**Background**

We build bench-top assembly and test stations and hire them out by the month. Stations come back, are rebuilt and go out again, so their axes run long shifts, get bumped during setting up and are often re-bolted. We need a compact ball screw slide with one carriage, supplied without motor, coupling, switches or cables, which we fit ourselves.

**Goals**

- Working stroke 100 mm, 10 mm per turn, speed 0.7 m/s.
- Thrust 148 N from a rated 0.24 N m at the input shaft.
- Carry 2,083 N down or sideways at the load face.
- Move a 15 kg load on the level at 8 m/s².
- Life 5,000 km at an everyday 1,000 N, down or sideways.
- Backlash at most 0.02 mm.
- Survive being driven into either end at 0.1 m/s during setting up.
- Works cost at most 250 dollars.

**Constraints**

- 3,000 slides a year.
- At most 300 mm long, 70 mm wide, 50 mm high and 2.5 kg.
- Base: four M5 screws on 30 x 100 mm.
- Load face: 33 mm above the base, four M5 threads on 30 x 30 mm, two 4 H7 dowel holes on a diagonal, 30 mm across by 42 mm along. Switch flag: four M2 threads on 30 x 8 mm.
- Motor end: 38 g7 pilot, 2 mm high, four M5 threads on 36 x 29 mm, input shaft 6 h7. Our coupling, 30 mm in diameter and 32 mm long, must fit inside and be clamped from above.
- Sensor rail: two M2.6 threads 100 mm apart on each side. Cover: two M3 threads 25 mm apart at the motor end, 40 mm apart at the other.
- Indoors, 5 to 40 °C, with dust and some oil mist. Regreasing without dismantling.
- The maker is a general precision engineering firm with its own machining, grinding, sheet metal and assembly, and regular suppliers of castings, forgings, mouldings, heat treatment, coatings and standard parts.

The designer's answer:

**What the load does under a 33 mm load face**

The thrust is small and the side load is large, so the guide sets the size. The worst case is 2,083 N sideways on the load face. If the balls run 14.75 mm above the base on average, the lever is 18.25 mm and the carriage also has to resist 38 N m of roll.

My first layout is a base plate with two bought miniature rails and a nut between them. Carriages 20 mm wide on both sides of a 26 mm nut make 66 mm, which leaves 2 mm a side in the allowed 70. It also leaves two rails and a nut bracket to align by hand on every slide, and at 250 dollars I don't want to pay for that. I choose one U-shaped steel rail, 60 mm wide and 30.5 high, as frame and guideway. The carriage runs inside it, with the screw through its middle.

A bought nut doesn't fit. The screw lies 23 mm above the base, so the load face is only 10 mm over its axis, and even a 20 mm nut would leave no metal above it. I cut the nut's groove straight into the carriage.

**Two sets of balls in one block**

For the guide, one row a side in gothic grooves would halve the ball count, but side load would press each ball on several points and make it scrub. I take two rows a side of 3 mm balls in circular grooves, radius 1.56 mm, touching at two points at 45 degrees. The rows lie at ±19.75 mm, 12.5 and 17 mm up.

The contact lines of the two sides meet 44 mm apart, so the 38 N m becomes 864 N up on one side and down on the other. The loaded side then takes 2,083 + 864 = 2,947 N outward, and its upper row (2,947 + 864)/√2 = 2,695 N. Forty balls in a circuit stand 3.17 mm apart, so 15 lie in the 48 mm of full groove: 180 N each. I estimate 2,500 MPa at the contact, against the usual limit of 4,200.

The rail is 100Cr6, induction hardened along the grooves and ground. Half of a flat bar would become swarf, and a forged channel costs about the same, so I take the forging. Away from the screw holes its wall is 6.6 mm thick behind the lower groove, and 6.1 mm above the tracks, where no balls press on it. The floor bends more: the two rows push out with 2,947 N, 10.75 mm above the middle of its 8 mm, and 31,700 N mm over 54 x 8²/6 = 576 mm³ is 55 MPa. Through a counterbore it is 67; annealed 100Cr6 yields at some 400.

The carriage is 16MnCr5, milled, case hardened and ground. The balls come back through bores at ±13.75 mm. Moulded acetal caps turn them round half-round inserts, and a spring wire over each row holds them when the carriage is off the rail.

The screw is 10 mm in diameter with one right-hand groove. Its 2.381 mm balls run on a 10.5 mm circle through one and a half turns, then cross under the screw in a bent stainless tube. About 21 balls share the 148 N, some 10 N each. Oversize balls would remove all backlash, but their drag would eat into 0.24 N m. With 0.02 mm allowed, I leave 0.001 mm at each flank, which makes 0.006 mm, and pick the balls by size grade.

A ground thread would be more accurate and dearer. I chase the groove into shaft bought hardened and straight, so no quench follows to spoil the lead, and polish it.

**Getting the screw onto the nut's axis**

Thrust goes into a matched pair of 8 x 19 x 6 angular contact bearings at the motor end. A steel lid clamps the outer rings. Two collars and an M8 x 1 locknut clamp the inner ones. Fixing the far end too would fight the screw's growth: 200 mm, 20 K warmer than the rail, is 0.05 mm. So the far bearing, 6 x 12 x 4, floats in a plain bore.

Housing and end plate are die-cast A380. At 3,000 a year the dies pay, and the cores that even out the walls come free. Each sits on two 3 mm dowels pressed into the rail, one in a 3.01 mm hole and one in a slot. That puts the bearing seats on the nut's axis with no fitter adjusting them. Four M3 screws hold each casting.

The housing is 58 mm long because the coupling sets it. From the end of the locknut thread to the tip of the pilot there are 33.5 mm for its 32, and it enters through a 34 mm bore. A window in the top, 41 x 27 mm, reaches the clamp screw on the input shaft. The coupling's last 10 mm lie behind the window's edge, and with the window alone the motor's half would have to be clamped on before the motor goes in. So a notch 16 mm wide runs 7 mm on toward the motor, between the cover threads, and lets the key through to that half's screw. If the screw sits 11 mm off the axis, the key leans some 20 degrees.

Along the rail I add up 5 mm of end buffer, 72 of carriage, 112 of travel, 7.3 of drive buffer and 3.7 of lid: 200 mm. That leaves 6 mm beyond the working stroke at each end. The buffers are TPE.

Nitrile wipers on steel backings close the carriage's ends, and TPU strips lie on the rail's top. One nipple feeds the ball turns of its own cap and the screw. There are no cables inside; switch and cover threads are on the outside.

**Putting it together, and taking it apart**

The return tube is filled and clamped into the carriage from below, then the nut's groove is filled through the bore. One cap goes on, then the guide balls, side seals, second cap, retaining wires and wipers. The screw is wound through, and the whole runner slides into the rail. A collar goes on, then the housing with bearings, lid and buffer already in it, then the second collar and the locknut. The far bearing, its circlip and the end plate finish it.

Greasing is done through the open top with the carriage at the motor end. Wipers are wider than the rail's lip, so changing the far one means taking off the end plate and far bearing and pulling the nipple, and changing the near one means taking off the locknut and the housing. If the screw leaves the nut, its balls fall out.

**What it meets, and where it is thin**

- Stroke and lead: met, 112 mm between buffers and 10 mm a turn.
- Speed: to be tested. 0.7 m/s is 4,200 rpm; times the 10.5 mm circle that is 44,000, below the 50,000 I allow for a tube return.
- Thrust: 148 N met in the screw, where 10 N a ball makes some 1,500 MPa against 4,200; the bearing supplier's rating has to confirm the pair.
- Input torque: missed. 148 N x 10 mm/2π is 0.24 N m without losses. I expect 0.27 with friction and up to 0.07 of idle drag, so the motor should give 0.34. At 0.24 the thrust may drop to (0.24 - 0.07)/0.27 x 148 = 93 N. Before release the buyer must say whether he can fit the stronger motor or whether that is enough.
- 2,083 N: met by calculation, 180 N on the worst ball. Four M5 at about 6 kN each hold 3.6 kN by friction.
- 15 kg at 8 m/s²: met for thrust. With 0.35 kg of carriage it takes 123 N, and a motor of about 0.3 N m. The 93 N left at 0.24 N m give only 6 m/s², so this too waits for the buyer's answer on the motor. I keep the guide's moment in pitch under 13.8 N m, about half of what 180 N on the worst ball allows, so the load's centre should stay within 90 mm above the load face.
- Life: to be tested. I estimate a guide rating of 9,000 N. 1,000 N sideways at the load face works like 1,830 N downward, so (9,000/1,830)³ x 100 km is about 11,900 km. The screw and its bearings make 500 million turns in 5,000 km: at 148 N they need a dynamic rating of 148 x ∛500 = 1,175 N, still to be worked out.
- Backlash: to be tested on every slide; 0.006 mm by its sizes.
- Driven into the ends at 0.1 m/s: to be tested. The moving mass brings only 0.08 J, but the motor pushes on, and 148 N over 2.7 mm adds 0.4 J; the buffers' stiffness has to be worked out for both. At 0.7 m/s the mass alone brings 3.8 J, and the drive buffer has 2.7 mm before its pins touch the wiper, so a full-speed crash isn't covered and the buyer's switches must prevent it.
- Size: met, 271 x 60 x 43 mm. Mass: met, 2.01 kg.
- Mating sizes: met as drawn, with the load face at 33 mm, the pilot 37.98, the shaft 5.99 and all threads and dowel holes on the brief's pitches. Clamping the coupling from above: met if the motor half's clamp screw is 5 mm or more from the coupling's end. Pushed up to the locknut thread, the coupling ends 3 mm past the notch; half a 2.5 mm key takes 1.5 mm more, and 0.5 is play. The buyer's drawing of the coupling has to confirm the 5 mm before the die is ordered.
- Regreasing: met on the open slide, through the nipple. A cover would have to come off, so the buyer's needs a hatch there.
- Dust, oil mist and 5 to 40 °C: to be tested. The channel's top is open and nothing wipes the screw, so dirty stations need the cover.
- Cost: not costed; suppliers' quotes and our own hours must be added up against the 250 dollars before release. The cast ends, the chased screw and the dowels serve it.

I accept some limits. Upright, 15 kg and the carriage weigh 151 N, more than the 148 N of thrust, and the screw runs backward, so the motor needs a brake that closes when the power fails. The load must be lighter too; until it and the brake are settled, the slide is for level use only. Lead accuracy is that of a lathe. A motor wider than 46 mm hangs below the base. A load plate reaching more than 40 mm from the carriage's middle toward the motor meets the lid's screws at full travel, unless it is raised over the housing.

design.py (build123d, millimetres) builds the pieces and their assembly, and ends with product, the parts list, where each made piece names the folder of its shop programs. Its other words: bodies: what moves as one, the first standing still; joins: how the copies of a body hold; joints: a tree, each at 0 in the pose drawn; flexible: thin and springy; stops: copies that meet at the end of a range; couples: gears, screws, belts and cables; order: each copy with the way it comes from, and how far; show: about six seconds of the product at work; stands: false if it is held, hung or bolted down; mounted: what a wall, door or bench holds; carries: the load of its use; yearly: how many are made in a year; spec: the ratings, loads, sizes and flows of such a product; lead: screwed in along its way; tools: tool points with their payload. Part 1 of 2:

FILE: design.py
"""Ball screw slide, size 33: 100 mm stroke, 10 mm lead, sold without motor.

x runs across the rail, y along it from the end plate to the motor face, z up from the base.
"""
import math
from functools import cache

from build123d import *


AXIS_Z = 23
CARRIAGE_Y = 103.5
PITCH = {2: 0.4, 2.5: 0.45, 2.6: 0.45, 3: 0.5, 5: 0.8}
TAP_DRILL = {2: 1.6, 2.5: 2.05, 2.6: 2.15, 3: 2.5, 5: 4.2}
DRILL_POINT = 140
PAST_TAP = 2  # pitches of drilled hole under a thread
PAST_REAMER = 0.8
LEAD_IN = 0.3
BARB_PITCH = 1.2

# Rail
RAIL_L, RAIL_W, RAIL_H = 200, 60, 30.5
DATUM_H, BAND_X, BAND_TOP, WALL_X = 8, 29.5, 16, 29.7
TOP_CHAMFER, EDGE_CHAMFER, LEDGE_CHAMFER = 1, 0.4, 0.8
LIP_X, RECESS_X, RECESS_TOP, LEDGE_Z = 21.4, 23.6, 26.3, 20
LAND_X, FLOOR_Z = 20, 8  # raceway lands and floor
RELIEF_W, RELIEF_X = 1.3, 22.9  # room for the retainer wire and the caps' tongues
BASE_HOLE, BASE_CBORE, BASE_CBORE_DEPTH = 5.5, 9.5, 5.4  # for ISO 4762 M5
BASE_GRID = (30, 100)
SENSOR_M, SENSOR_Z, SENSOR_DEPTH = 2.6, 13.7, 4
END_SCREWS = [(side * 26.6, z) for side in (-1, 1) for z in (12, 27.3)]
END_THREAD_DEPTH, CLEAR_M3 = 8, 3.4
DOWEL_X, DOWEL_Z = 26, 5  # dowels put both bearing seats on the nut's axis
DOWELS = [(side * DOWEL_X, DOWEL_Z) for side in (-1, 1)]
DOWEL_D, DOWEL_L, DOWEL_IN = 3, 8, 5
DOWEL_PRESS, DOWEL_SLIP, DOWEL_SLOT, DOWEL_SEAT, DOWEL_PAST = 2.98, 3.01, 0.5, 3.6, 0.6  # each casting has one 3 H7 hole and one slot as wide

# Guide: four circuits of balls
GUIDE_BALL, GUIDE_COUNT = 3, 40
# Circular-arc grooves of 0.52 x the ball, with two-point contact at 45 degrees: the upper rows bear down on the ridge
# between the rail's grooves, and the lower rows up against it. The play is taken up by the balls' size grade
RACE_R, RACE_PLAY, RACE_X, ROWS_Z = 1.56, 0.001, 19.75, (12.5, 17)
RACE_SHIFT = (RACE_R - GUIDE_BALL / 2 - RACE_PLAY) / math.sqrt(2)
CROWNING, CROWNING_L, RACE_MOUTH, RACE_MOUTH_L = 0.02, 3, 0.25, 0.6  # the carriage's grooves open toward both ends, so balls take up their load gradually
TURN_R, RETURN_D, RETURN_MOUTH = 3, 3.25, 0.15
TURN_X = RACE_X - TURN_R
RETURN_X = TURN_X - TURN_R
ROWS_MID = sum(ROWS_Z) / 2
WIRE_SHIFT = 0.25  # wire, tongue and relief lie off the ball's middle, away from the loaded flank
WIRES_Z = (ROWS_Z[0] - WIRE_SHIFT, ROWS_Z[1] + WIRE_SHIFT)

# Ball screw, right-handed
SCREW_D, LEAD = 10, 10
NUT_BALL, NUT_COUNT = 2.381, 34  # 3/32 inch balls
BALL_CIRCLE, FLANK_R, FLANK_PLAY = 10.5, 1.3, 0.001  # a gothic arch, on which the balls bear at 45 degrees; their size grade sets the backlash
FLANK_END = 60  # from this angle on the flanks run straight out to the land, which eases their edges
FLANK_SHIFT = (FLANK_R - NUT_BALL / 2 - FLANK_PLAY) / math.sqrt(2)
NUT_BORE, NUT_TURNS, NUT_Y, NUT_END, NUT_RELIEF = 10.8, 1.5, -13, -1, 13.5
TUBE_D, TUBE_WALL, TUBE_BEND, TUBE_Z = 3.5, 0.3, 5.25, 13.35  # return tube
TUBE_SLOT, TUBE_MOUTH, SCOOP_D, TONGUE_D = 3.6, 5, 10.6, 1.6
TUBE_SHIFT = 0.2  # each leg stands a little beyond its pickup, as the balls leave the groove at the lead angle
BELL_D, BELL_ANGLE = 3.2, 60  # both mouths are countersunk, clear of the arriving balls
TUBE_SPAN = math.hypot(BALL_CIRCLE, NUT_TURNS * LEAD + 2 * TUBE_SHIFT)
TUBE_ANGLE = math.degrees(math.atan2(NUT_TURNS * LEAD + 2 * TUBE_SHIFT, BALL_CIRCLE))
TUBE_LEG = AXIS_Z - TUBE_Z
CLAMP_L, CLAMP_W, CLAMP_T, CLAMP_PITCH = 18, 7, 1, 11.5
CLAMP_Z = TUBE_Z - TUBE_D / 2
CLAMP_NIP = 0.1  # the plate lands on the tube first, and its screws spring it down by this much
CLAMP_FLOOR = CLAMP_Z + CLAMP_NIP
CLAMP_PLAY, CLAMP_THREAD_DEPTH, CLEAR_M25 = 0.3, 3.8, 2.9

# Carriage
BODY_L, BODY_W, BODY_BOTTOM, BODY_TOP = 54, 37.4, 9, 31.5
BELT_X, BELT_TOP = 19.5, 20  # the body is wider along its grooves, to wrap the balls
PAD_Z, PAD_X, PAD_Y, PAD_CHAMFER, FLAG_Z = 33, 9, 8, 1, 32
LOAD_GRID, LOAD_DEPTH = 30, 8
LOAD_DOWEL, LOAD_DOWEL_PITCH, LOAD_DOWEL_DEPTH = 4, 42, 2.5  # 4 H7, lapped to size after hardening
FLAG_PITCH, FLAG_DEPTH, FLAG_MOUTH = 8, 4, 0.8
CAP_SCREWS = [(side * 15, 22.5) for side in (-1, 1)]
CAP_THREAD_DEPTH = 5.5
PEGS = [(side * 15, 27.5) for side in (-1, 1)]  # far apart, they locate the caps and keep them from turning
PEG_D, PEG_L, PEG_HOLE, PEG_HOLE_DEPTH = 2.58, 2, 2.5, 2.5  # pushed in without play, so the turns meet the grooves and the tongues clear the rail

# End caps, wipers and seals
CAP_T, CAP_TOP, CAP_BORE, CAP_DRAFT = 7, 31.3, 11.4, 0.6
CAP_LAND_X, LIP_D, LIP_START, LIP_ROOT_X = 19.7, 2.6, 2.6, 18.2  # pickup lips
TONGUE_START = 0.7  # a tongue carries each turn's outer wall on into the rail's relief, behind the balls
INSERT_L, INSERT_PLAY = 9.5, 0.04
GATE_ROOM_W, GATE_ROOM_L, GATE_ROOM_DEPTH, GATE_ROOM_DRAFT = 2.2, 0.7, 1.2, 3  # at both ends of each seat, for the insert's gate vestige
CAP_POCKETS = [((0, 13), (15, 5.2)), *[((side * x, z), size) for side in (-1, 1) for x, z, size in ((9.9, 22, (4.4, 6.4)), (13.7, 27.6, (6.6, 4.2)))]]
CAP_POCKET_DEPTH, CAP_POCKET_R = 4.8, 1
GREASE_W, GREASE_DEPTH, GREASE_X, GREASE_Z = 1, 0.8, 10.8, 30.1  # channels in the cap, clear of the screw's bore
BLEED_W, BLEED_DEPTH, BLEED_X = 0.6, 0.4, -2  # meters grease onto the screw
NIPPLE_AT, NIPPLE_SHANK, NIPPLE_HOLE = (-7.3, 28.6), 3, 2.9
NIPPLE_L, NIPPLE_HEAD, NIPPLE_COLLAR = 4, 3.5, 4
NIPPLE_BARBS = (2.7, 3.1, -6, 3)  # root, crest, tip and count, on nipple and plug
BACKING_T, WIPER_T, WIPER_TOP, WIPER_GAP, BACKING_GAP = 0.5, 1.5, 31.2, 0.2, 0.7
WIPER_PRESS, SEAL_PRESS = 0.2, 0.35  # free, the lips reach so far into the raceways and the rail's top
WIPER_BORE, WIPER_RECESS, NIPPLE_RECESS, BACKING_R = 11, 6.5, 3.2, 0.4
CARRIAGE_HALF = BODY_L / 2 + CAP_T + BACKING_T + WIPER_T
WIRE_D, WIRE_X, WIRE_BEND, HOOK_X, HOOK_L, WIRE_SLOT = 0.8, 22.15, 1.6, 9.5, 3.4, 1  # retainers
WIRE_Y = BODY_L / 2 + CAP_T - WIRE_D / 2
SEAL_L = BODY_L + 2 * CAP_T
SEAL_X, SEAL_TOP, SEAL_LEG, SEAL_LIP = 24.6, 31.6, 1.3, 0.7
FOOT_X, FOOT_Z, FOOT_T, HOOK_WALL = 21.3, 23.8, 1.2, 1.1  # the seal's foot in the caps

# Drive housing, from its face on the rail
HOUSING_L, HOUSING_H, HOUSING_X, CASTING_BOTTOM = 58, 43, 29.9, 0.6
DECK_T, FLANGE_T, TRUNK_X, SPOT_Y, SPOT_D = 5, 13.2, 22.5, 12.5, 6.5
DRAFT, CORE_DRAFT, POCKET_DRAFT, CAST_EDGE, CAST_R, STOCK = 1, 1.7, 3.5, 0.5, 1, 0.6
PARTING_Z, TROUGH_R = HOUSING_H - CAST_EDGE, 19.4
SIDE_CORE, SIDE_CORE_DEPTH = [(11.5, 2.5), (23.2, 2.5), (23.2, 10), (19.5, 10), (19.5, 19), (11.5, 19)], 39
MIDDLE_CORE, MIDDLE_CORE_DEPTH = [(9, 2.5), (9, 19)], 9.5
CORNER_CORE, CORNER_CORE_DEPTH = [(13.5, 21.5), (19.3, 21.5), (19.3, 42), (13.5, 42)], 5.5
REAR_CORE, REAR_CORE_DEPTH = [(8, 49.5), (15, 49.5), (15, 55.5), (8, 55.5)], 4.6
CROWN_R, CROWN_W, CROWN_ARC, CROWN_FLOOR = 14, 4, 56, 5  # cored slot over the bearings
WINDOW_X, WINDOW_Y, WINDOW_R = 20.5, (21, 48.3), 1.2
SCALLOP_D, SET_SCREW_Y = 7, 21.7
KEY_NOTCH_W, KEY_NOTCH_Y, KEY_NOTCH_DEPTH = 16, 55.5, 7  # runs on from the window, for the key to the clamp screw of the coupling's motor half
PILOT_D, PILOT_H, MOTOR_BORE = 37.98, 2, 34  # motor pilot 38 g7
MOTOR_GRID, MOTOR_DEPTH = (36, 29), 12  # 10 of full thread
HOUSING_COVER, HOUSING_COVER_Y, COVER_DEPTH = 25, 51.5, 5
BEARING = (8, 19, 6)  # angular contact pair, matched face to face, so clamping its rings sets the preload
SEAT_D, SHOULDER_D, NUT_ROOM_D, NUT_ROOM_Y = 19.01, 16, 21, 17.5
LID_D, LID_FLATS, LID_T, LID_BORE, LID_PCD = 31, 24, 3.4, 12, 25
SPIGOT_D, SPIGOT_BORE, SPIGOT_L, SPIGOT_RELIEF, LID_GAP = 18.97, 16, 1.8, 0.6, 0.3  # the gap lets the lid clamp the outer rings
LID_SCREWS = [(i * LID_PCD / math.sqrt(8), j * LID_PCD / math.sqrt(8)) for i in (-1, 1) for j in (-1, 1)]
LID_THREAD_DEPTH = 7.5
BEARING_Y = SPIGOT_L - LID_GAP
SEAT_DEPTH = BEARING_Y + 2 * BEARING[2]
LID_FACE = LID_T + LID_GAP

# End plate
PLATE_T, PLATE_H, PLATE_X, EAR_T, BOSS_X = 11, 31, 29.8, 6.5, 22.4
PLATE_DRAFT, PLATE_R, PLATE_EDGE = 1.5, 2, 0.8
PLATE_COVER = 40
PLATE_CORE = [(19.5, 3.5), (19.5, 21.5), (13.5, 21.5), (13.5, 15.5), (5, 14)]
PLATE_TOP_CORES, PLATE_TOP_CORE, PLATE_CORE_R, PLATE_SKIN = [(side * 13.5, 26) for side in (-1, 1)], (6.5, 5), 1.5, 3.5
NIPPLE_POCKET, NIPPLE_POCKET_DEPTH = 3.8, 2.5  # takes the nipple when an overrun squeezes the buffer
FAR_BEARING = (6, 12, 4)
FAR_SEAT_D, FAR_BEARING_Y = 12.01, -3
SHIM = (6.05, 8, 0.5)  # keeps the circlip's lugs off the outer ring
CLIP_Y = FAR_BEARING_Y - FAR_BEARING[2] - SHIM[2]

# Screw ends, collars and locknut
COLLAR_D, COLLAR_BORE, COLLAR_L, COLLAR_EDGE = 11, 8.03, 5, 0.2
LOCKNUT_AF, LOCKNUT_D, LOCKNUT_T, LOCKNUT_M, LOCKNUT_PITCH = 14, 17.6, 6.5, 8, 1
LOCKNUT_BEVEL = (1.4, 0.8)
PAD_D, PAD_T, SET_SCREW_M, SET_SCREW_L = 1.9, 0.5, 2.5, 2.5
SHOULDER_Y = RAIL_L + BEARING_Y - COLLAR_L
LOCKNUT_Y = RAIL_L + SEAT_DEPTH + COLLAR_L
JOURNAL_END, THREAD_RELIEF_D, THREAD_RELIEF_L = LOCKNUT_Y - 2.5, 6.6, 2
THREAD_END = LOCKNUT_Y + 8
STUB_D, STUB_END = 5.99, THREAD_END + 11  # input shaft 6 h7
FAR_STEP_D, FAR_STEP_Y, FAR_END = 7.5, -1, -10
CLIP_GROOVE_D, CLIP_GROOVE_W, CLIP_T = 5.7, 0.8, 0.7  # DIN 471 for a 6 mm shaft
CENTRE_D, END_CHAMFER = 2.2, 0.5

DRIVE_BUFFER_T, PRONG_X, PRONG_TOP, BUFFER_BOTTOM = 7.3, (8, 15), 26, 9
BUFFER_PINS = [(side * 11.5, -0.5) for side in (-1, 1)]
PIN_D, PIN_L, PIN_BARB, PIN_PRESS, PIN_GRIP, HEAD_ROOM = 2.5, 8, 2.9, 2.48, 2.4, 6.2
END_BUFFER_T, LUG_W, LUG_TOP, END_BUFFER_X, END_BUFFER_Z = 5, 9, 30.8, 12.5, (15, 25.8)
END_BUFFER_BORE, END_BUFFER_RING, NIPPLE_NOTCH = 12.6, 15, 4.2  # it passes over the far bearing and clears the nipple
BUFFER_PEGS = [(side * 9.5, 20) for side in (-1, 1)]
BUFFER_PEG_ROOT, BUFFER_PEG_D, BUFFER_PEG_L, BUFFER_PEG_HOLE = 3.05, 3.4, 3, 3  # barbed
WASHER = (3.1, 6.2, 0.8)  # DIN 127 B3

TRAVEL = (END_BUFFER_T + CARRIAGE_HALF - CARRIAGE_Y, RAIL_L - LID_FACE - DRIVE_BUFFER_T - CARRIAGE_HALF - CARRIAGE_Y)
BOTTOM = (Align.CENTER, Align.CENTER, Align.MIN)
TOP = (Align.CENTER, Align.CENTER, Align.MAX)


# Shared features

def facing(origin, way):
    """A place on a face whose outward normal is way."""
    return Plane(origin, z_dir=way).location


def both_sides(half):
    return half + [(-x, z) for x, z in reversed(half)]


def turned(outline):
    """A solid of revolution about z from (radius, z) points."""
    with BuildPart() as solid:
        with BuildSketch(Plane.XZ):
            Polygon(*outline, align=None)
        revolve(axis=Axis.Z)
    return solid.part


def point_length(d):
    return d / 2 / math.tan(math.radians(DRILL_POINT / 2))


def drill_depth(m, depth):
    return depth + PAST_TAP * PITCH[m]


def drilled(d, depth, mouth=0):
    return turned([(0, 0.2), (d / 2 + mouth + 0.2, 0.2), (d / 2, -mouth), (d / 2, -depth), (0, -depth - point_length(d))])


def barbs(root, crest, tip, count):
    """(radius, z) of a barbed shank, up from its tip; it goes in toward -z and holds against a pull."""
    return [(0, tip)] + [point for k in range(count) for point in ((root / 2, tip + k * BARB_PITCH), (crest / 2, tip + (k + 1) * BARB_PITCH))] + [(root / 2, tip + count * BARB_PITCH)]


def tapped(m, depth, mouth=0.2):
    """A blind thread down from z = 0, with a countersunk mouth and the tap drill's hole under it."""
    r, core, floor = m / 2, TAP_DRILL[m] / 2, drill_depth(m, depth)
    return turned([(0, 0.3), (r + mouth + 0.3, 0.3), (r, -mouth), (r, -depth), (core, -depth), (core, -floor), (0, -floor - point_length(2 * core))])


def pilot_drill(d):
    return round(d - 0.2, 1)


def reamed(d, depth, past=PAST_REAMER):
    """A blind dowel hole down from z = 0, with a lead-in; the drill goes past the reamer."""
    r, core, floor = d / 2, pilot_drill(d) / 2, depth + past
    pilot = [(core, -depth), (core, -floor)] if past else [(core, -floor)]
    return turned([(0, 0.2), (r + LEAD_IN + 0.2, 0.2), (r, -LEAD_IN), (r, -depth), *pilot, (0, -floor - point_length(2 * core))])


def rounded_outline(points, radius):
    with BuildSketch() as outline:
        Polygon(*points, align=None)
        fillet(outline.vertices(), radius)
    return outline.sketch


def dowel_seats():
    """In a casting's face at z = 0: a reamed hole for one dowel, and a slot for the other that takes up the error in their pitch."""
    hole, slot = (-DOWEL_X, 0), (DOWEL_X, 0)
    with BuildPart() as seats:
        with Locations(hole):
            add(reamed(DOWEL_SLIP, DOWEL_SEAT, DOWEL_PAST))
        with BuildSketch():
            with Locations(slot):
                SlotCenterToCenter(DOWEL_SLOT, DOWEL_SLIP)
        extrude(amount=-DOWEL_SEAT)
        with BuildSketch():
            with Locations(slot):
                SlotCenterToCenter(DOWEL_SLOT, DOWEL_SLIP + 2 * LEAD_IN)
        extrude(amount=-LEAD_IN, taper=45)
    return seats.part


def groove_section():
    """Square to the helix, about the ball's centre: x runs across the groove, y along the screw's radius."""
    end = math.radians(FLANK_END)
    root = math.sqrt(FLANK_R ** 2 - FLANK_SHIFT ** 2) - FLANK_SHIFT
    across, deep = FLANK_R * math.sin(end) - FLANK_SHIFT, FLANK_R * math.cos(end) - FLANK_SHIFT
    with BuildSketch() as section:
        with BuildLine():
            RadiusArc((0, root), (across, deep), FLANK_R)
            Line((across, deep), (across + deep / math.tan(end), 0))
            mirror(about=Plane.XZ)
            mirror(about=Plane.YZ)
        make_face()
    return section.sketch


@cache
def groove_turn(core=0):
    """One turn of the ball track about z, starting on +x at z = 0; or only its round core of that diameter."""
    with BuildPart() as turn:
        with BuildLine():
            helix = Helix(LEAD, LEAD, BALL_CIRCLE / 2)
        with BuildSketch(Plane(helix @ 0, x_dir=(0, -(helix % 0).Z, (helix % 0).Y), z_dir=helix % 0)):
            Circle(core / 2) if core else add(groove_section())
        sweep(path=helix, is_frenet=True)
    return turn.part


def channel_half(gap):
    """The right half of the rail's channel from the floor to the lip, gap inside it."""
    slant = gap * math.tan(math.radians(22.5))
    return [(LAND_X - gap, FLOOR_Z + gap), (LAND_X - gap, LEDGE_Z - LEDGE_CHAMFER + slant), (LAND_X + LEDGE_CHAMFER - slant, LEDGE_Z + gap),
            (RECESS_X - gap, LEDGE_Z + gap), (RECESS_X - gap, RECESS_TOP - slant), (LIP_X - gap, RECESS_TOP + RECESS_X - LIP_X - slant)]


def rows(shift=0):
    """(x, z) of the four ball rows, moved by shift in x and in z, along their contact lines toward the rail."""
    return [(side * (RACE_X + shift), z + way * shift) for side in (-1, 1) for z, way in zip(ROWS_Z, (1, -1))]


RACES, RAIL_ARCS, BODY_ARCS = rows(), rows(-RACE_SHIFT), rows(RACE_SHIFT)


# Frame

def make_rail():
    base = RAIL_W / 2
    outside = [(base - EDGE_CHAMFER, 0), (base, EDGE_CHAMFER), (base, DATUM_H), (BAND_X, DATUM_H), (BAND_X, BAND_TOP), (WALL_X, BAND_TOP),
               (WALL_X, RAIL_H - TOP_CHAMFER), (WALL_X - TOP_CHAMFER, RAIL_H), (LIP_X + EDGE_CHAMFER, RAIL_H), (LIP_X, RAIL_H - EDGE_CHAMFER)]
    with BuildPart() as rail:
        with BuildSketch(Plane.XZ):
            Polygon(*both_sides(outside + channel_half(0)[::-1]), align=None)
            with Locations(*RAIL_ARCS):
                Circle(RACE_R, mode=Mode.SUBTRACT)
            with Locations(*[(0, z) for z in WIRES_Z]):
                Rectangle(2 * RELIEF_X, RELIEF_W, mode=Mode.SUBTRACT)
        extrude(amount=-RAIL_L)
        with Locations((0, RAIL_L / 2, FLOOR_Z)), GridLocations(*BASE_GRID, 2, 2):
            Cylinder(BASE_HOLE / 2, FLOOR_Z, align=TOP, mode=Mode.SUBTRACT)
            Cylinder(BASE_CBORE / 2, BASE_CBORE_DEPTH, align=TOP, mode=Mode.SUBTRACT)
        with Locations(*[facing((side * BAND_X, (RAIL_L + end * BASE_GRID[1]) / 2, SENSOR_Z), (side, 0, 0)) for side in (-1, 1) for end in (-1, 1)]):
            add(tapped(SENSOR_M, SENSOR_DEPTH), mode=Mode.SUBTRACT)
        for y, way in ((0, -1), (RAIL_L, 1)):
            with Locations(*[facing((x, y, z), (0, way, 0)) for x, z in END_SCREWS]):
                add(tapped(3, END_THREAD_DEPTH), mode=Mode.SUBTRACT)
            with Locations(*[facing((x, y, z), (0, way, 0)) for x, z in DOWELS]):
                add(reamed(DOWEL_PRESS, DOWEL_IN, past=0), mode=Mode.SUBTRACT)
    return rail.part


def uprights(body):
    return body.edges().filter_by(lambda edge: abs((edge % 0.5).Z) > 0.9)


def housing_shell(stock=0):
    """The housing's outside as the die forms it, with stock on both end faces."""
    deck, lean = HOUSING_H - DECK_T, math.tan(math.radians(DRAFT))
    foot_x = HOUSING_X - (PARTING_Z - CASTING_BOTTOM) * lean
    with BuildPart() as shell:
        with BuildSketch(Plane.XZ.offset(stock)) as section:
            Polygon(*both_sides([(foot_x, CASTING_BOTTOM), (HOUSING_X, PARTING_Z), (HOUSING_X - CAST_EDGE, HOUSING_H)]), align=None)
            fillet(section.vertices().group_by(Axis.Y)[0], CAST_R)
        extrude(amount=-HOUSING_L - 2 * stock)
        # The trunk is narrower than flange and deck, which leaves room for the screws
        with BuildPart(mode=Mode.PRIVATE) as recess:
            with BuildSketch(Plane.XY.offset(deck)):
                with Locations((TRUNK_X, FLANGE_T)):
                    Rectangle(RAIL_W, RAIL_W, align=Align.MIN)
            extrude(amount=-deck, taper=-DRAFT)
            fillet(uprights(recess).sort_by_distance((0, 0, 0))[0], CAST_R)
        add(recess.part, mode=Mode.SUBTRACT)
        add(recess.part.mirror(Plane.YZ), mode=Mode.SUBTRACT)
    return shell.part


def housing_window():
    """The coupling pocket: a drafted window with a round bottom about the screw's axis."""
    front, back = WINDOW_Y
    flank = math.radians(20)
    tangent = (TROUGH_R * math.cos(flank), AXIS_Z - TROUGH_R * math.sin(flank))
    with BuildPart() as window:
        with BuildSketch(Plane.XY.offset(HOUSING_H)):
            with Locations((0, (front + back) / 2)):
                Rectangle(2 * WINDOW_X, back - front)
        extrude(amount=-HOUSING_H, taper=CORE_DRAFT)
        fillet(uprights(window), WINDOW_R)
        with BuildSketch(Plane.XZ):
            with Locations((0, AXIS_Z)):
                Circle(TROUGH_R)
            Polygon(*both_sides([tangent, (tangent[0] + (HOUSING_H - tangent[1]) * math.tan(flank), HOUSING_H)]), align=None)
        extrude(amount=-HOUSING_L, mode=Mode.INTERSECT)
        with BuildSketch(Plane.XY.offset(HOUSING_H)):
            with Locations((0, SET_SCREW_Y)):
                Circle(SCALLOP_D / 2)
        extrude(amount=AXIS_Z + NUT_ROOM_D / 2 - 2 - HOUSING_H, taper=CORE_DRAFT)
        with BuildSketch(Plane.XY.offset(HOUSING_H)):
            with Locations((0, back)):
                RectangleRounded(KEY_NOTCH_W, 2 * (KEY_NOTCH_Y - back), WINDOW_R)
        extrude(amount=-KEY_NOTCH_DEPTH, taper=CORE_DRAFT)
    return window.part


def housing_cores():
    """Pockets from below that keep the walls even"""
    with BuildPart() as cores:
        for outline, depth, draft in ((SIDE_CORE, SIDE_CORE_DEPTH, CORE_DRAFT), (CORNER_CORE, CORNER_CORE_DEPTH, POCKET_DRAFT),
                                      (REAR_CORE, REAR_CORE_DEPTH, POCKET_DRAFT)):
            with BuildSketch(Plane.XY.offset(CASTING_BOTTOM)):
                for side in (-1, 1):
                    Polygon(*[(side * x, y) for x, y in outline][::side], align=None)
            extrude(amount=depth, taper=draft)
        with BuildSketch(Plane.XY.offset(CASTING_BOTTOM)):
            Polygon(*both_sides(MIDDLE_CORE), align=None)
        extrude(amount=MIDDLE_CORE_DEPTH, taper=POCKET_DRAFT)
        fillet(cores.edges().filter_by(lambda edge: edge.center().Z > 2 * CASTING_BOTTOM), CAST_R)
    return cores.part


def housing_crown():
    """A slot over the bearings, cored from the coupling pocket"""
    with BuildPart() as crown:
        with BuildSketch(Plane.XZ.offset(-WINDOW_Y[0] - 1)):
            SlotArc(Edge.make_circle(CROWN_R, start_angle=90 - CROWN_ARC / 2, end_angle=90 + CROWN_ARC / 2).moved(Pos(0, AXIS_Z)), CROWN_W)
        extrude(amount=WINDOW_Y[0] + 1 - CROWN_FLOOR, taper=CORE_DRAFT)
    return crown.part


def make_drive_housing():
    seat, room, pilot, bore, end = SEAT_D / 2, NUT_ROOM_D / 2, PILOT_D / 2, MOTOR_BORE / 2, HOUSING_L + PILOT_H
    on_axis = Location((0, 0, AXIS_Z), (-90, 0, 0))
    with BuildPart() as housing:
        add(housing_shell())
        chamfer(housing.faces().sort_by(Axis.Y)[0].edges(), EDGE_CHAMFER)
        with Locations(on_axis):
            add(turned([(0, HOUSING_L), (pilot, HOUSING_L), (pilot, end - LEAD_IN), (pilot - LEAD_IN, end), (0, end)]))
        add(housing_window(), mode=Mode.SUBTRACT)
        add(housing_cores(), mode=Mode.SUBTRACT)
        add(housing_crown(), mode=Mode.SUBTRACT)
        with Locations(on_axis):
            add(turned([(0, 0), (seat + LEAD_IN, 0), (seat, LEAD_IN), (seat, SEAT_DEPTH), (SHOULDER_D / 2, SEAT_DEPTH), (SHOULDER_D / 2, NUT_ROOM_Y),
                        (room, NUT_ROOM_Y), (room, WINDOW_Y[1] - 5), (bore, WINDOW_Y[1] - 5), (bore, end - LEAD_IN), (bore + LEAD_IN, end), (0, end)]), mode=Mode.SUBTRACT)
        with Locations(*[facing((x, SPOT_Y, z), (0, 1, 0)) for x, z in END_SCREWS]):
            Cylinder(CLEAR_M3 / 2, SPOT_Y, align=TOP, mode=Mode.SUBTRACT)
            Cylinder(SPOT_D / 2, 2, align=BOTTOM, mode=Mode.SUBTRACT)
        with Locations(*[facing((x, 0, AXIS_Z + z), (0, -1, 0)) for x, z in LID_SCREWS]):
            add(tapped(3, LID_THREAD_DEPTH), mode=Mode.SUBTRACT)
        with Locations(Plane((0, 0, DOWEL_Z), x_dir=(1, 0, 0), z_dir=(0, -1, 0)).location):
            add(dowel_seats(), mode=Mode.SUBTRACT)
        with Locations(Plane((0, HOUSING_L, AXIS_Z), x_dir=(1, 0, 0), z_dir=(0, 1, 0)).location), GridLocations(*MOTOR_GRID, 2, 2):
            add(tapped(5, MOTOR_DEPTH), mode=Mode.SUBTRACT)
        with Locations((0, HOUSING_COVER_Y, HOUSING_H)), GridLocations(HOUSING_COVER, 0, 2, 1):
            add(tapped(3, COVER_DEPTH), mode=Mode.SUBTRACT)
    return housing.part


def plate_shell(stock=0):
    """The end plate's outside as the die forms it. z runs out from its face on the rail, y is the height."""
    middle, height = (PLATE_H + CASTING_BOTTOM) / 2, PLATE_H - CASTING_BOTTOM
    with BuildPart() as shell:
        with BuildSketch() as outline:
            with Locations((0, middle)):
                Rectangle(2 * PLATE_X, height)
            fillet(outline.vertices().group_by(Axis.Y)[0], PLATE_R)
            fillet(outline.vertices().group_by(Axis.Y)[-1], PLATE_R / 2 + 0.2)
        extrude(amount=PLATE_T, taper=DRAFT)
        for side in (-1, 1):
            with BuildSketch(Plane.XZ.offset(1)) as notch:
                top = BOSS_X - (PLATE_T + 1 - EAR_T) * math.tan(math.radians(PLATE_DRAFT))
                Polygon(*[(side * x, z) for x, z in [(BOSS_X, EAR_T), (RAIL_W, EAR_T), (RAIL_W, PLATE_T + 1), (top, PLATE_T + 1)]][::side], align=None)
                fillet(notch.vertices().sort_by_distance((0, 0, 0))[0], CAST_EDGE)
            extrude(amount=-2 * PLATE_H, mode=Mode.SUBTRACT)
        front = shell.edges().filter_by(lambda edge: edge.bounding_box().min.Z > EAR_T - 0.1)
        roots = front.filter_by(lambda edge: edge.length > height / 2 and abs(abs(edge.center().X) - BOSS_X) < 1 and edge.center().Z < EAR_T + 1)
        fillet(front - roots, CAST_EDGE)
        if stock:
            extrude(shell.faces().sort_by(Axis.Z)[0], amount=stock, taper=-2 * DRAFT)
    return shell.part


def plate_cores(stock=0):
    """Pockets in the back that keep the end plate's walls even"""
    with BuildPart() as cores:
        with BuildSketch():
            add(rounded_outline(both_sides(PLATE_CORE), PLATE_CORE_R))
            with Locations(*PLATE_TOP_CORES):
                RectangleRounded(*PLATE_TOP_CORE, PLATE_CORE_R)
        extrude(amount=PLATE_T - PLATE_SKIN, taper=POCKET_DRAFT)
        fillet(cores.edges().group_by(Axis.Z)[-1], PLATE_EDGE)
        if stock:
            extrude(cores.faces().group_by(Axis.Z)[0], amount=stock)
    return cores.part


def make_end_plate():
    seat = FAR_SEAT_D / 2
    with BuildPart() as plate:
        add(plate_shell())
        add(plate_cores(), mode=Mode.SUBTRACT)
        with Locations((0, AXIS_Z)):
            add(turned([(0, 0), (seat + LEAD_IN, 0), (seat, LEAD_IN), (seat, PLATE_T), (0, PLATE_T)]), mode=Mode.SUBTRACT)
        with Locations(*END_SCREWS):
            Cylinder(CLEAR_M3 / 2, PLATE_T, align=BOTTOM, mode=Mode.SUBTRACT)
        with Locations(Plane((0, DOWEL_Z, 0), x_dir=(1, 0, 0), z_dir=(0, 0, -1)).location):
            add(dowel_seats(), mode=Mode.SUBTRACT)
        with Locations(facing((*NIPPLE_AT, 0), (0, 0, -1))):
            add(drilled(NIPPLE_POCKET, NIPPLE_POCKET_DEPTH), mode=Mode.SUBTRACT)
        with Locations(*[facing((x, z, 0), (0, 0, -1)) for x, z in BUFFER_PEGS]):
            add(drilled(BUFFER_PEG_HOLE, BUFFER_PEG_L + 1, LEAD_IN), mode=Mode.SUBTRACT)
        with Locations(*[facing((side * PLATE_COVER / 2, PLATE_H, PLATE_T / 2), (0, 1, 0)) for side in (-1, 1)]):
            add(tapped(3, COVER_DEPTH), mode=Mode.SUBTRACT)
    return plate.part


def make_bearing_lid():
    """z runs from the flange's underside toward the carriage."""
    rim, spigot = LID_D / 2, SPIGOT_D / 2
    thick, nose = LID_T, -SPIGOT_L
    with BuildPart() as lid:
        add(turned([(LID_BORE / 2, thick), (LID_BORE / 2, nose + SPIGOT_RELIEF), (SPIGOT_BORE / 2, nose + SPIGOT_RELIEF), (SPIGOT_BORE / 2, nose), (spigot - LEAD_IN, nose), (spigot, nose + LEAD_IN),
                    (spigot, 0), (rim, 0), (rim, thick - LEAD_IN), (rim - LEAD_IN, thick)]))
        Box(2 * LID_D, LID_FLATS, 4 * LID_T, mode=Mode.INTERSECT)
        with Locations(*LID_SCREWS):
            Hole(CLEAR_M3 / 2)
        with Locations(*BUFFER_PINS):
            Hole(PIN_PRESS / 2)
    return lid.part


def head_rooms():
    """Recesses in the drive buffer for the heads of the lid's lower screws"""
    with BuildPart() as rooms:
        with Locations(*[(x, y) for x, y in LID_SCREWS if y < 0]):
            Cone(HEAD_ROOM / 2, HEAD_ROOM / 2 - 0.1, 3.5, align=BOTTOM)
    return rooms.part


def make_drive_buffer():
    inner, outer = PRONG_X
    low, top = BUFFER_BOTTOM - AXIS_Z, PRONG_TOP - AXIS_Z
    with BuildPart() as buffer:
        with BuildSketch() as outline:
            Polygon(*both_sides([(outer, low), (outer, top)]), align=None)
            with Locations((0, top / 2 + 3)):
                Rectangle(2 * inner, top + 6, mode=Mode.SUBTRACT)
            Circle(inner, mode=Mode.SUBTRACT)
            fillet(outline.vertices().filter_by(lambda v: abs(v.Y) > 1), 0.6)
        extrude(amount=DRIVE_BUFFER_T, taper=DRAFT)
        with Locations(*BUFFER_PINS):
            Hole(PIN_GRIP / 2)
        add(head_rooms(), mode=Mode.SUBTRACT)
    return buffer.part


def make_end_buffer():
    """z runs toward the carriage, so x is reversed."""
    low, top = END_BUFFER_Z
    lean = END_BUFFER_T * math.tan(math.radians(DRAFT))
    with BuildPart() as buffer:
        with BuildSketch():
            add(rounded_outline(both_sides([(END_BUFFER_X, low), (END_BUFFER_X, top), (LUG_W / 2, top), (LUG_W / 2, LUG_TOP)]), 0.5))
        extrude(amount=END_BUFFER_T, taper=DRAFT)
        with Locations((0, AXIS_Z)):
            Cone(END_BUFFER_RING / 2, END_BUFFER_RING / 2 - lean, END_BUFFER_T, align=BOTTOM)
            Cone(END_BUFFER_BORE / 2, END_BUFFER_BORE / 2 + lean, END_BUFFER_T, align=BOTTOM, mode=Mode.SUBTRACT)
        with Locations((-NIPPLE_AT[0], NIPPLE_AT[1])):
            Cone(NIPPLE_NOTCH / 2, NIPPLE_NOTCH / 2 + lean, END_BUFFER_T, align=BOTTOM, mode=Mode.SUBTRACT)
        with Locations(*BUFFER_PEGS):
            add(turned([*barbs(BUFFER_PEG_ROOT, BUFFER_PEG_D, -BUFFER_PEG_L, 2), (BUFFER_PEG_ROOT / 2, 0), (0, 0)]))
    return buffer.part


# Screw

def screw_outline():
    """(radius, y) along the screw from the far end to the input shaft."""
    far, journal, stub, body, thread, c = FAR_BEARING[0] / 2, BEARING[0] / 2, STUB_D / 2, SCREW_D / 2, LOCKNUT_M / 2, END_CHAMFER
    return [(far - c, FAR_END), (far, FAR_END + c), (far, CLIP_Y - CLIP_GROOVE_W), (CLIP_GROOVE_D / 2, CLIP_Y - CLIP_GROOVE_W), (CLIP_GROOVE_D / 2, CLIP_Y), (far, CLIP_Y),
            (far, FAR_BEARING_Y), (FAR_STEP_D / 2, FAR_BEARING_Y), (FAR_STEP_D / 2, FAR_STEP_Y), (body - c, FAR_STEP_Y), (body, FAR_STEP_Y + c),
            (body, SHOULDER_Y), (journal, SHOULDER_Y), (journal, JOURNAL_END), (THREAD_RELIEF_D / 2, JOURNAL_END), (THREAD_RELIEF_D / 2, JOURNAL_END + THREAD_RELIEF_L),
            (thread, JOURNAL_END + THREAD_RELIEF_L), (thread, THREAD_END - 0.7), (thread - 0.7, THREAD_END), (stub, THREAD_END), (stub, STUB_END - c), (stub - c, STUB_END)]


@cache
def make_ball_screw():
    centre = CENTRE_D / 2 / math.tan(math.radians(30))
    with BuildPart() as screw:
        add(turned([(0, FAR_END + centre), (CENTRE_D / 2, FAR_END), *screw_outline(), (CENTRE_D / 2, STUB_END), (0, STUB_END - centre)]))
        for turn in range(-1, math.ceil(SHOULDER_Y / LEAD) + 1):
            with Locations((0, 0, turn * LEAD)):
                add(groove_turn(), mode=Mode.SUBTRACT)
    return screw.part


def make_collar():
    bore, rim, c = COLLAR_BORE / 2, COLLAR_D / 2, COLLAR_EDGE
    with BuildPart() as collar:
        add(turned([(bore + c, 0), (rim - c, 0), (rim, c), (rim, COLLAR_L - c), (rim - c, COLLAR_L), (bore + c, COLLAR_L), (bore, COLLAR_L - c), (bore, c)]))
    return collar.part


SET_SCREW_AT = RAIL_L + SET_SCREW_Y - LOCKNUT_Y


def make_locknut():
    rim, bore = LOCKNUT_D / 2, LOCKNUT_M / 2
    with BuildPart() as nut:
        add(turned([(bore, 0), (rim, 0), (rim, LOCKNUT_T - LOCKNUT_BEVEL[1]), (rim - LOCKNUT_BEVEL[0], LOCKNUT_T), (bore, LOCKNUT_T)]))
        Box(LOCKNUT_AF, LOCKNUT_AF, LOCKNUT_T, align=BOTTOM, mode=Mode.INTERSECT)
        with Locations(facing((0, 0, SET_SCREW_AT), (0, -1, 0))):
            Cylinder(SET_SCREW_M / 2, LOCKNUT_AF, align=BOTTOM, mode=Mode.SUBTRACT)
    return nut.part


def make_lock_pad():
    with BuildPart() as pad:
        Cylinder(PAD_D / 2, PAD_T, align=BOTTOM)
    return pad.part


# Carriage

TUBE_PLACE = Location((0, NUT_Y, TUBE_Z), (0, 0, TUBE_ANGLE))


def tube_line(leg=TUBE_LEG):
    """The return tube's centre line: a U in the xz plane, open upward."""
    with BuildLine(Plane.XZ) as line:
        FilletPolyline((-TUBE_SPAN / 2, leg), (-TUBE_SPAN / 2, 0), (TUBE_SPAN / 2, 0), (TUBE_SPAN / 2, leg), radius=TUBE_BEND)
    return line.wire()


def tube_room():
    """The slot and the two holes that take the return tube."""
    with BuildPart() as room:
        with BuildSketch(Plane.XY.offset(TUBE_LEG)):
            with Locations((-TUBE_SPAN / 2, 0)):
                Circle(TUBE_SLOT / 2)
        sweep(path=tube_line())
        with BuildPart(mode=Mode.PRIVATE) as slot:
            with BuildSketch(Plane.XY.offset(TUBE_BEND)):
                SlotCenterToCenter(TUBE_SPAN, TUBE_SLOT)
            extrude(amount=BODY_BOTTOM - TUBE_Z - TUBE_BEND)
            with BuildSketch(Plane.XZ):
                with Locations((0, TUBE_LEG)):
                    RectangleRounded(TUBE_SPAN, 2 * TUBE_LEG, TUBE_BEND)
            extrude(amount=TUBE_SLOT, both=True, mode=Mode.SUBTRACT)
        add(slot.part)
        with BuildSketch():
            SlotCenterToCenter(TUBE_SPAN, TUBE_MOUTH)
        extrude(amount=BODY_BOTTOM - TUBE_Z)
    return room.part


def race_profile():
    """(radius, y) along one of the carriage's grooves: mouth, crowning, plain groove, and back."""
    end = [(RACE_R + RACE_MOUTH, BODY_L / 2), (RACE_R + CROWNING, BODY_L / 2 - RACE_MOUTH_L), (RACE_R, BODY_L / 2 - CROWNING_L)]
    return [(r, -y) for r, y in end] + end[::-1]


@cache
def make_carriage():
    half, rise = BODY_W / 2, PAD_Z - BODY_TOP
    with BuildPart() as carriage:
        with BuildSketch(Plane.XZ):
            Polygon(*both_sides([(BELT_X, BODY_BOTTOM), (BELT_X, BELT_TOP), (half, BELT_TOP), (half, PAD_Z), (PAD_X, PAD_Z), (PAD_X - rise, BODY_TOP)]), align=None)
            with Locations(*[(side * RETURN_X, z) for side in (-1, 1) for z in ROWS_Z]):
                Circle(RETURN_D / 2, mode=Mode.SUBTRACT)
            with Locations((0, AXIS_Z)):
                Circle(NUT_BORE / 2, mode=Mode.SUBTRACT)
        extrude(amount=BODY_L / 2, both=True)
        chamfer(carriage.edges().filter_by(Axis.X).group_by(Axis.Z)[-1], PAD_CHAMFER)
        with Locations(*[facing((x, 0, z), (0, 1, 0)) for x, z in BODY_ARCS]):
            add(turned([(0, -BODY_L / 2), *race_profile(), (0, BODY_L / 2)]), mode=Mode.SUBTRACT)
        with BuildSketch(Plane.YZ):
            Polygon(*both_sides([(PAD_Y - PAD_Z + FLAG_Z, FLAG_Z), (PAD_Y, PAD_Z)]), align=None)
        extrude(amount=half, both=True, mode=Mode.SUBTRACT)
        with Locations((0, 0, PAD_Z)), GridLocations(LOAD_GRID, LOAD_GRID, 2, 2):
            add(tapped(5, LOAD_DEPTH), mode=Mode.SUBTRACT)
        with Locations(*[(side * LOAD_GRID / 2, side * LOAD_DOWEL_PITCH / 2, PAD_Z) for side in (-1, 1)]):
            add(reamed(LOAD_DOWEL, LOAD_DOWEL_DEPTH), mode=Mode.SUBTRACT)
        with Locations((0, 0, FLAG_Z)), GridLocations(LOAD_GRID, FLAG_PITCH, 2, 2):
            add(tapped(2, FLAG_DEPTH, FLAG_MOUTH), mode=Mode.SUBTRACT)
        for end in (-1, 1):
            with Locations(*[facing((x, end * BODY_L / 2, z), (0, end, 0)) for x, z in CAP_SCREWS]):
                add(tapped(2.5, CAP_THREAD_DEPTH), mode=Mode.SUBTRACT)
            with Locations(*[facing((x, end * BODY_L / 2, z), (0, end, 0)) for x, z in PEGS]):
                add(drilled(PEG_HOLE, PEG_HOLE_DEPTH, LEAD_IN), mode=Mode.SUBTRACT)
            with Locations(*[facing((side * RETURN_X, end * BODY_L / 2, z), (0, end, 0)) for side in (-1, 1) for z in ROWS_Z]):
                Cone(RETURN_D / 2 - RETURN_MOUTH, RETURN_D / 2 + RETURN_MOUTH, 2 * RETURN_MOUTH, align=TOP, mode=Mode.SUBTRACT)
        # The nut: a relief behind it, its groove, the return tube's slot and the clamp's pocket
        with Locations(facing((0, NUT_END, AXIS_Z), (0, 1, 0))):
            Cylinder(NUT_RELIEF / 2, BODY_L, align=BOTTOM, mode=Mode.SUBTRACT)
        for turn in range(-2, 2):
            with Locations(Plane((0, NUT_Y + turn * LEAD, AXIS_Z), x_dir=(0, 0, -1), z_dir=(0, 1, 0)).location):
                add(groove_turn(), mode=Mode.SUBTRACT)
        with Locations(TUBE_PLACE):
            add(tube_room(), mode=Mode.SUBTRACT)
        with BuildSketch(Plane(TUBE_PLACE).offset(CLAMP_FLOOR - TUBE_Z)):
            SlotOverall(CLAMP_L + 2 * CLAMP_PLAY, CLAMP_W + 2 * CLAMP_PLAY, rotation=90)
        extrude(amount=BODY_BOTTOM - CLAMP_FLOOR, mode=Mode.SUBTRACT)
        with Locations(*[TUBE_PLACE * facing((0, side * CLAMP_PITCH / 2, CLAMP_FLOOR - TUBE_Z), (0, 0, -1)) for side in (-1, 1)]):
            add(tapped(2.5, CLAMP_THREAD_DEPTH), mode=Mode.SUBTRACT)
    return carriage.part


def make_return_tube():
    with BuildPart() as tube:
        with BuildSketch(Plane.XY.offset(TUBE_LEG)):
            with Locations((-TUBE_SPAN / 2, 0)):
                Circle(TUBE_D / 2)
                Circle(TUBE_D / 2 - TUBE_WALL, mode=Mode.SUBTRACT)
        sweep(path=tube_line())
        with Locations((0, 0, TUBE_LEG)), GridLocations(TUBE_SPAN, 0, 2, 1):
            Cone(0, BELL_D / 2, BELL_D / 2 / math.tan(math.radians(BELL_ANGLE / 2)), align=TOP, mode=Mode.SUBTRACT)
        # Both ends are scooped round the screw, but for a tongue that dips into its groove and lifts the balls out
        with BuildPart(mode=Mode.PRIVATE) as scoop:
            Cylinder(SCOOP_D / 2, 2 * TUBE_SPAN)
            with Locations(*[(0, 0, turn * LEAD) for turn in (-1, 0)]):
                add(groove_turn(TONGUE_D), mode=Mode.SUBTRACT)
        with Locations(Rot(0, 0, -TUBE_ANGLE) * Plane((0, 0, TUBE_LEG), x_dir=(0, 0, -1), z_dir=(0, 1, 0)).location):
            add(scoop.part, mode=Mode.SUBTRACT)
    return tube.part


def make_tube_clamp():
    with BuildPart() as clamp:
        with BuildSketch():
            SlotOverall(CLAMP_L, CLAMP_W)
            with GridLocations(CLAMP_PITCH, 0, 2, 1):
                Circle(CLEAR_M25 / 2, mode=Mode.SUBTRACT)
        extrude(amount=CLAMP_T)
    return clamp.part


def ball_turns():
    """The two half rings in which a side's balls turn, about y at x = 0."""
    with BuildPart() as turns:
        with BuildSketch():
            with Locations(*[(-TURN_R, z) for z in ROWS_Z]):
                Circle(RETURN_D / 2)
        revolve(axis=Axis.Y, revolution_arc=180)
    return turns.part


def insert_blank(play=0):
    with BuildPart() as blank:
        with BuildSketch():
            with Locations((0, ROWS_MID)):
                Rectangle(TURN_R + play, INSERT_L + 2 * play, align=(Align.MAX, Align.CENTER))
        revolve(axis=Axis.Y, revolution_arc=180)
    return blank.part


def make_turn_insert():
    with BuildPart() as insert:
        add(insert_blank())
        add(ball_turns(), mode=Mode.SUBTRACT)
    return insert.part


def cap_tongues():
    """Each runs in the rail's relief, with the retainer wire along its back."""
    with BuildPart() as tongues:
        with BuildSketch(Plane.XY.offset(TONGUE_START)):
            with Locations(*[(0, z) for z in WIRES_Z]):
                Rectangle(2 * WIRE_X - WIRE_D, WIRE_SLOT)
            Rectangle(2 * RACE_X, 2 * CAP_TOP, mode=Mode.SUBTRACT)
        extrude(amount=CAP_T - WIRE_D - TONGUE_START)
    return tongues.part


def cap_inner_forms():
    """What is sunk into the cap's face on the carriage: ball turns, insert seats with their gate rooms, and grease channels."""
    branch = RETURN_X - GREASE_W / 4
    with BuildPart() as forms:
        with Locations(*[(side * (LIP_ROOT_X + RELIEF_X) / 2, ROWS_MID) for side in (-1, 1)]):
            Box(RELIEF_X - LIP_ROOT_X, INSERT_L + 2 * INSERT_PLAY, LIP_START, align=BOTTOM)
        add(cap_tongues(), mode=Mode.SUBTRACT)
        with Locations((-TURN_X, 0), (TURN_X, 0)):
            add(ball_turns())
            add(insert_blank(INSERT_PLAY))
        # An insert goes in either way round. The lower room runs out through the thin wall, and the insert's end shuts it
        with BuildSketch():
            with Locations(*[(side * TURN_X, ROWS_MID + INSERT_L / 2 + GATE_ROOM_L) for side in (-1, 1)]):
                Rectangle(GATE_ROOM_W, INSERT_L + 3 * GATE_ROOM_L, align=(Align.CENTER, Align.MAX))
        extrude(amount=GATE_ROOM_DEPTH, taper=GATE_ROOM_DRAFT)
        with BuildSketch():
            with Locations((0, GREASE_Z)):
                SlotCenterToCenter(2 * GREASE_X, GREASE_W)
            for side in (-1, 1):
                with Locations((side * GREASE_X, (GREASE_Z + ROWS_MID) / 2)):
                    SlotCenterToCenter(GREASE_Z - ROWS_MID, GREASE_W, rotation=90)
                with Locations((side * (GREASE_X + branch) / 2, ROWS_MID)):
                    SlotCenterToCenter(branch - GREASE_X, GREASE_W)
                with Locations((side * branch, ROWS_MID)):
                    Rectangle(GREASE_W, ROWS_Z[1] - ROWS_Z[0])
        extrude(amount=GREASE_DEPTH)
        with Locations((BLEED_X, GREASE_Z)):
            Box(BLEED_W, GREASE_Z - AXIS_Z - SCREW_D / 2, BLEED_DEPTH, align=(Align.CENTER, Align.MAX, Align.MIN))
    return forms.part


def wire_line(y=WIRE_Y):
    with BuildLine() as line:
        FilletPolyline((HOOK_X, HOOK_L - y), (HOOK_X, -y), (WIRE_X, -y), (WIRE_X, y), (HOOK_X, y), (HOOK_X, y - HOOK_L), radius=WIRE_BEND)
    return line.wire()

def make_end_cap():
    """z runs out from the face on the carriage, y is the height."""
    half = BODY_W / 2
    hook_low, hook_top, hook_x, play = FOOT_Z - HOOK_WALL, FOOT_Z + FOOT_T + HOOK_WALL, FOOT_X + HOOK_WALL, 0.03
    side_outline = [(CAP_LAND_X, BODY_BOTTOM), (CAP_LAND_X, hook_low), (hook_x, hook_low), (hook_x, hook_top), (half + SEAL_LEG + play, hook_top),
                    (half + SEAL_LEG + play, FOOT_Z + FOOT_T + play), (FOOT_X + play, FOOT_Z + FOOT_T + play), (FOOT_X + play, FOOT_Z), (half, FOOT_Z), (half, CAP_TOP)]
    with BuildPart() as cap:
        with BuildSketch():
            Polygon(*both_sides(side_outline), align=None)
            with Locations(*RACES):
                Circle(LIP_D / 2)
        extrude(amount=CAP_T, taper=CAP_DRAFT)
        add(cap_tongues())
        with Locations((0, AXIS_Z)):
            Cone(CAP_BORE / 2, CAP_BORE / 2 + 0.1, CAP_T, align=BOTTOM, mode=Mode.SUBTRACT)
        with Locations(*CAP_SCREWS):
            Hole(CLEAR_M25 / 2)
        with Locations(NIPPLE_AT):
            Hole(NIPPLE_HOLE / 2)
        # Cored from behind the wiper
        with BuildSketch(Plane.XY.offset(CAP_T)):
            for at, size in CAP_POCKETS:
                with Locations(at):
                    RectangleRounded(*size, CAP_POCKET_R)
            with Locations((-NIPPLE_AT[0], NIPPLE_AT[1])):
                Circle(NIPPLE_HOLE / 2)
        extrude(amount=-CAP_POCKET_DEPTH, taper=DRAFT, mode=Mode.SUBTRACT)
        add(cap_inner_forms(), mode=Mode.SUBTRACT)
        # Grooves and holes for the retainers' hooks
        floor, inner, outer = CAP_T - WIRE_D, HOOK_X + WIRE_D / 2, WIRE_X - WIRE_D / 2
        for side in (-1, 1):
            with BuildSketch(*[Plane.XZ.offset(-z) for z in WIRES_Z]):
                with Locations((side * (inner + outer) / 2, floor)):
                    Rectangle(outer - inner + 2 * WIRE_SLOT + 0.2, 2 * (HOOK_L + 0.2 - WIRE_D / 2))
                    RectangleRounded(outer - inner, 2 * CAP_T, WIRE_BEND - WIRE_D / 2, align=(Align.CENTER, Align.MAX), mode=Mode.SUBTRACT)
            extrude(amount=WIRE_SLOT / 2, both=True, mode=Mode.SUBTRACT)
        with Locations(*PEGS):
            add(turned([(0, 0), (PEG_D / 2, 0), (PEG_D / 2, LEAD_IN - PEG_L), (PEG_D / 2 - LEAD_IN, -PEG_L), (0, -PEG_L)]))
    return cap.part


def make_ball_retainer():
    with BuildPart() as wire:
        line = wire_line()
        with BuildSketch(Plane(line @ 0, z_dir=line % 0)):
            Circle(WIRE_D / 2)
        sweep(path=line)
    return wire.part


def backing_outline():
    return both_sides(channel_half(BACKING_GAP) + [(LIP_X - BACKING_GAP, WIPER_TOP)])


BACKING_HOLES = [(CAP_BORE, (0, AXIS_Z)), (NIPPLE_RECESS, NIPPLE_AT), *[(CLEAR_M25, at) for at in CAP_SCREWS]]


def make_wiper_backing():
    with BuildPart() as backing:
        with BuildSketch():
            add(rounded_outline(backing_outline(), BACKING_R))
            for d, at in BACKING_HOLES:
                with Locations(at):
                    Circle(d / 2, mode=Mode.SUBTRACT)
        extrude(amount=BACKING_T)
    return backing.part


def make_wiper():
    with BuildPart() as wiper:
        with BuildSketch():
            Polygon(*both_sides(channel_half(WIPER_GAP) + [(LIP_X - WIPER_GAP, WIPER_TOP)]), align=None)
            with Locations(*RAIL_ARCS):
                Circle(RACE_R + WIPER_PRESS)
            with Locations(*[(0, z) for z in WIRES_Z]):
                Rectangle(2 * (RELIEF_X - WIPER_GAP), RELIEF_W - 2 * WIPER_GAP)
            with Locations((0, AXIS_Z)):
                Circle(WIPER_BORE / 2, mode=Mode.SUBTRACT)
            with Locations(*CAP_SCREWS):
                Circle(WIPER_RECESS / 2, mode=Mode.SUBTRACT)
            with Locations(NIPPLE_AT):
                Circle(NIPPLE_RECESS / 2, mode=Mode.SUBTRACT)
        extrude(amount=WIPER_T)
    return wiper.part


def seal_section():
    back, leg = BODY_W / 2, BODY_W / 2 + SEAL_LEG
    return [(back, FOOT_Z), (FOOT_X, FOOT_Z), (FOOT_X, FOOT_Z + FOOT_T), (leg, FOOT_Z + FOOT_T), (leg, RAIL_H + 0.2), (LIP_X + 0.4, RAIL_H + 0.2), (LIP_X + 1.2, RAIL_H),
            (SEAL_X, RAIL_H - SEAL_PRESS), (SEAL_X, RAIL_H - SEAL_PRESS + SEAL_LIP), (LIP_X + 1.2, RAIL_H + SEAL_LIP), (LIP_X + 0.2, SEAL_TOP), (back, SEAL_TOP)]


def make_side_seal():
    with BuildPart() as seal:
        with BuildSketch(Plane.XZ):
            Polygon(*seal_section(), align=None)
        extrude(amount=SEAL_L / 2, both=True)
    return seal.part


# Bought parts

def make_ball(d):
    with BuildPart() as ball:
        Sphere(d / 2)
    return ball.part


def socket_screw(m, length, head):
    """A screw from its head's (radius, z) outline; the origin is under the head."""
    key, top = {2.5: 1.5, 3: 2.5}[m], head[-1][1]
    with BuildPart() as screw:
        add(turned([(0, -length), (m / 2 - 0.3, -length), (m / 2, 0.3 - length), (m / 2, 0), *head, (0, top)]))
        with BuildSketch(Plane.XY.offset(top)):
            RegularPolygon(key / 2, 6, major_radius=False)
        extrude(amount=-0.55 * top, mode=Mode.SUBTRACT)
    return screw.part


def make_cap_screw(length):
    return socket_screw(3, length, [(2.75, 0), (2.75, 2.7), (2.5, 3)])


def make_button_screw(length):
    return socket_screw(2.5, length, [(2.35, 0), (2.35, 0.25), (2.15, 0.6), (1.7, 1.05), (1, 1.35)])


def make_set_screw():
    with BuildPart() as screw:
        add(turned([(0, -SET_SCREW_L), (SET_SCREW_M / 2 - 0.3, -SET_SCREW_L), (SET_SCREW_M / 2, 0.3 - SET_SCREW_L), (SET_SCREW_M / 2, 0), (0, 0)]))
        with BuildSketch():
            RegularPolygon(0.65, 6, major_radius=False)
        extrude(amount=-1, mode=Mode.SUBTRACT)
    return screw.part


def make_spring_washer():
    bore, outside, thick = WASHER
    with BuildPart() as washer:
        with BuildSketch():
            Circle(outside / 2)
            Circle(bore / 2, mode=Mode.SUBTRACT)
            Rectangle(0.4, outside, align=(Align.CENTER, Align.MIN), mode=Mode.SUBTRACT)
        extrude(amount=thick)
    return washer.part


def make_dowel():
    d, length = DOWEL_D, DOWEL_L
    return turned([(0, 0), (d / 2 - 0.2, 0), (d / 2, 0.2), (d / 2, length - 0.2), (d / 2 - 0.2, length), (0, length)])


def make_buffer_pin():
    """Plain where it is pressed into the lid, barbed in the buffer."""
    return turned([(0, 0), (PIN_D / 2 - 0.2, 0), (PIN_D / 2, 0.2), (PIN_D / 2, LID_T), *[(r, -z) for r, z in barbs(PIN_GRIP, PIN_BARB, -PIN_L, 3)[::-1]]])


def make_shim():
    bore, outside, thick = SHIM
    return turned([(bore / 2, 0), (outside / 2, 0), (outside / 2, thick), (bore / 2, thick)])


def make_inner_ring(size):
    bore, outside, width = size
    split = (bore + 0.32 * (outside - bore)) / 2
    return turned([(bore / 2, 0), (split, 0), (split, width), (bore / 2, width)])


def make_outer_ring(size):
    bore, outside, width = size
    split, shield, rim = (bore + 0.32 * (outside - bore)) / 2 + 0.05, (bore + 0.72 * (outside - bore)) / 2, outside / 2
    return turned([(split, 0.3), (shield, 0.3), (shield, 0), (rim, 0), (rim, width), (shield, width), (shield, width - 0.3), (split, width - 0.3)])


def make_circlip():
    with BuildPart() as clip:
        with BuildSketch():
            with Locations((0, -0.3)):
                Circle(3.85)
            with Locations((-1.5, 4), (1.5, 4)):
                Circle(1.3)
                Circle(0.55, mode=Mode.SUBTRACT)
            Circle(CLIP_GROOVE_D / 2, mode=Mode.SUBTRACT)
            Rectangle(0.6, 6, align=(Align.CENTER, Align.MIN), mode=Mode.SUBTRACT)
        extrude(amount=CLIP_T)
    return clip.part


def make_grease_nipple():
    shank, head, collar = NIPPLE_SHANK / 2, NIPPLE_HEAD / 2, NIPPLE_COLLAR / 2
    with BuildPart() as nipple:
        with BuildSketch(Plane.XZ):
            with BuildLine():
                Polyline((0.9, NIPPLE_L), (0.5, NIPPLE_L), (0.5, NIPPLE_BARBS[2]), *barbs(*NIPPLE_BARBS)[1:], (shank, -BACKING_T - WIPER_T), (shank, 0),
                         (collar, 0), (collar, 1), (shank, 1.2), (shank, 1.6))
                ThreePointArc((shank, 1.6), (head, 2.5), (0.9, NIPPLE_L))
            make_face()
        revolve(axis=Axis.Z)
    return nipple.part


def make_port_plug():
    """Shuts the rear cap's grease port"""
    shank = NIPPLE_SHANK / 2
    return turned([*barbs(*NIPPLE_BARBS), (shank, -BACKING_T - WIPER_T), (shank, 0), (0, 0)])


# Ball circuits, in the carriage's coordinates

def guide_circuit(side, z):
    """(part of the circuit, centre) for each ball of one row."""
    turn, half = math.pi * TURN_R, BODY_L / 2
    balls = []
    for k in range(GUIDE_COUNT):
        back, s = divmod((k + 0.5) * 2 * (BODY_L + turn) / GUIDE_COUNT, BODY_L + turn)
        way, angle = (-1 if back else 1), max(s - BODY_L, 0) / TURN_R
        where = ("front" if back else "rear") if angle else ("return" if back else "loaded")
        balls.append((where, Vector(side * (TURN_X + way * TURN_R * math.cos(angle)), way * (min(s, BODY_L) - half + TURN_R * math.sin(angle)), z)))
    return balls


NUT_RUN = NUT_TURNS * math.hypot(math.pi * BALL_CIRCLE, LEAD)
TUBE_RUN = 2 * TUBE_LEG + TUBE_SPAN - (4 - math.pi) * TUBE_BEND


def in_tube(s):
    """The point s along the return tube, from the end at which the balls leave the nut."""
    return (TUBE_PLACE * Pos(tube_line().position_at(1 - s / TUBE_RUN))).position
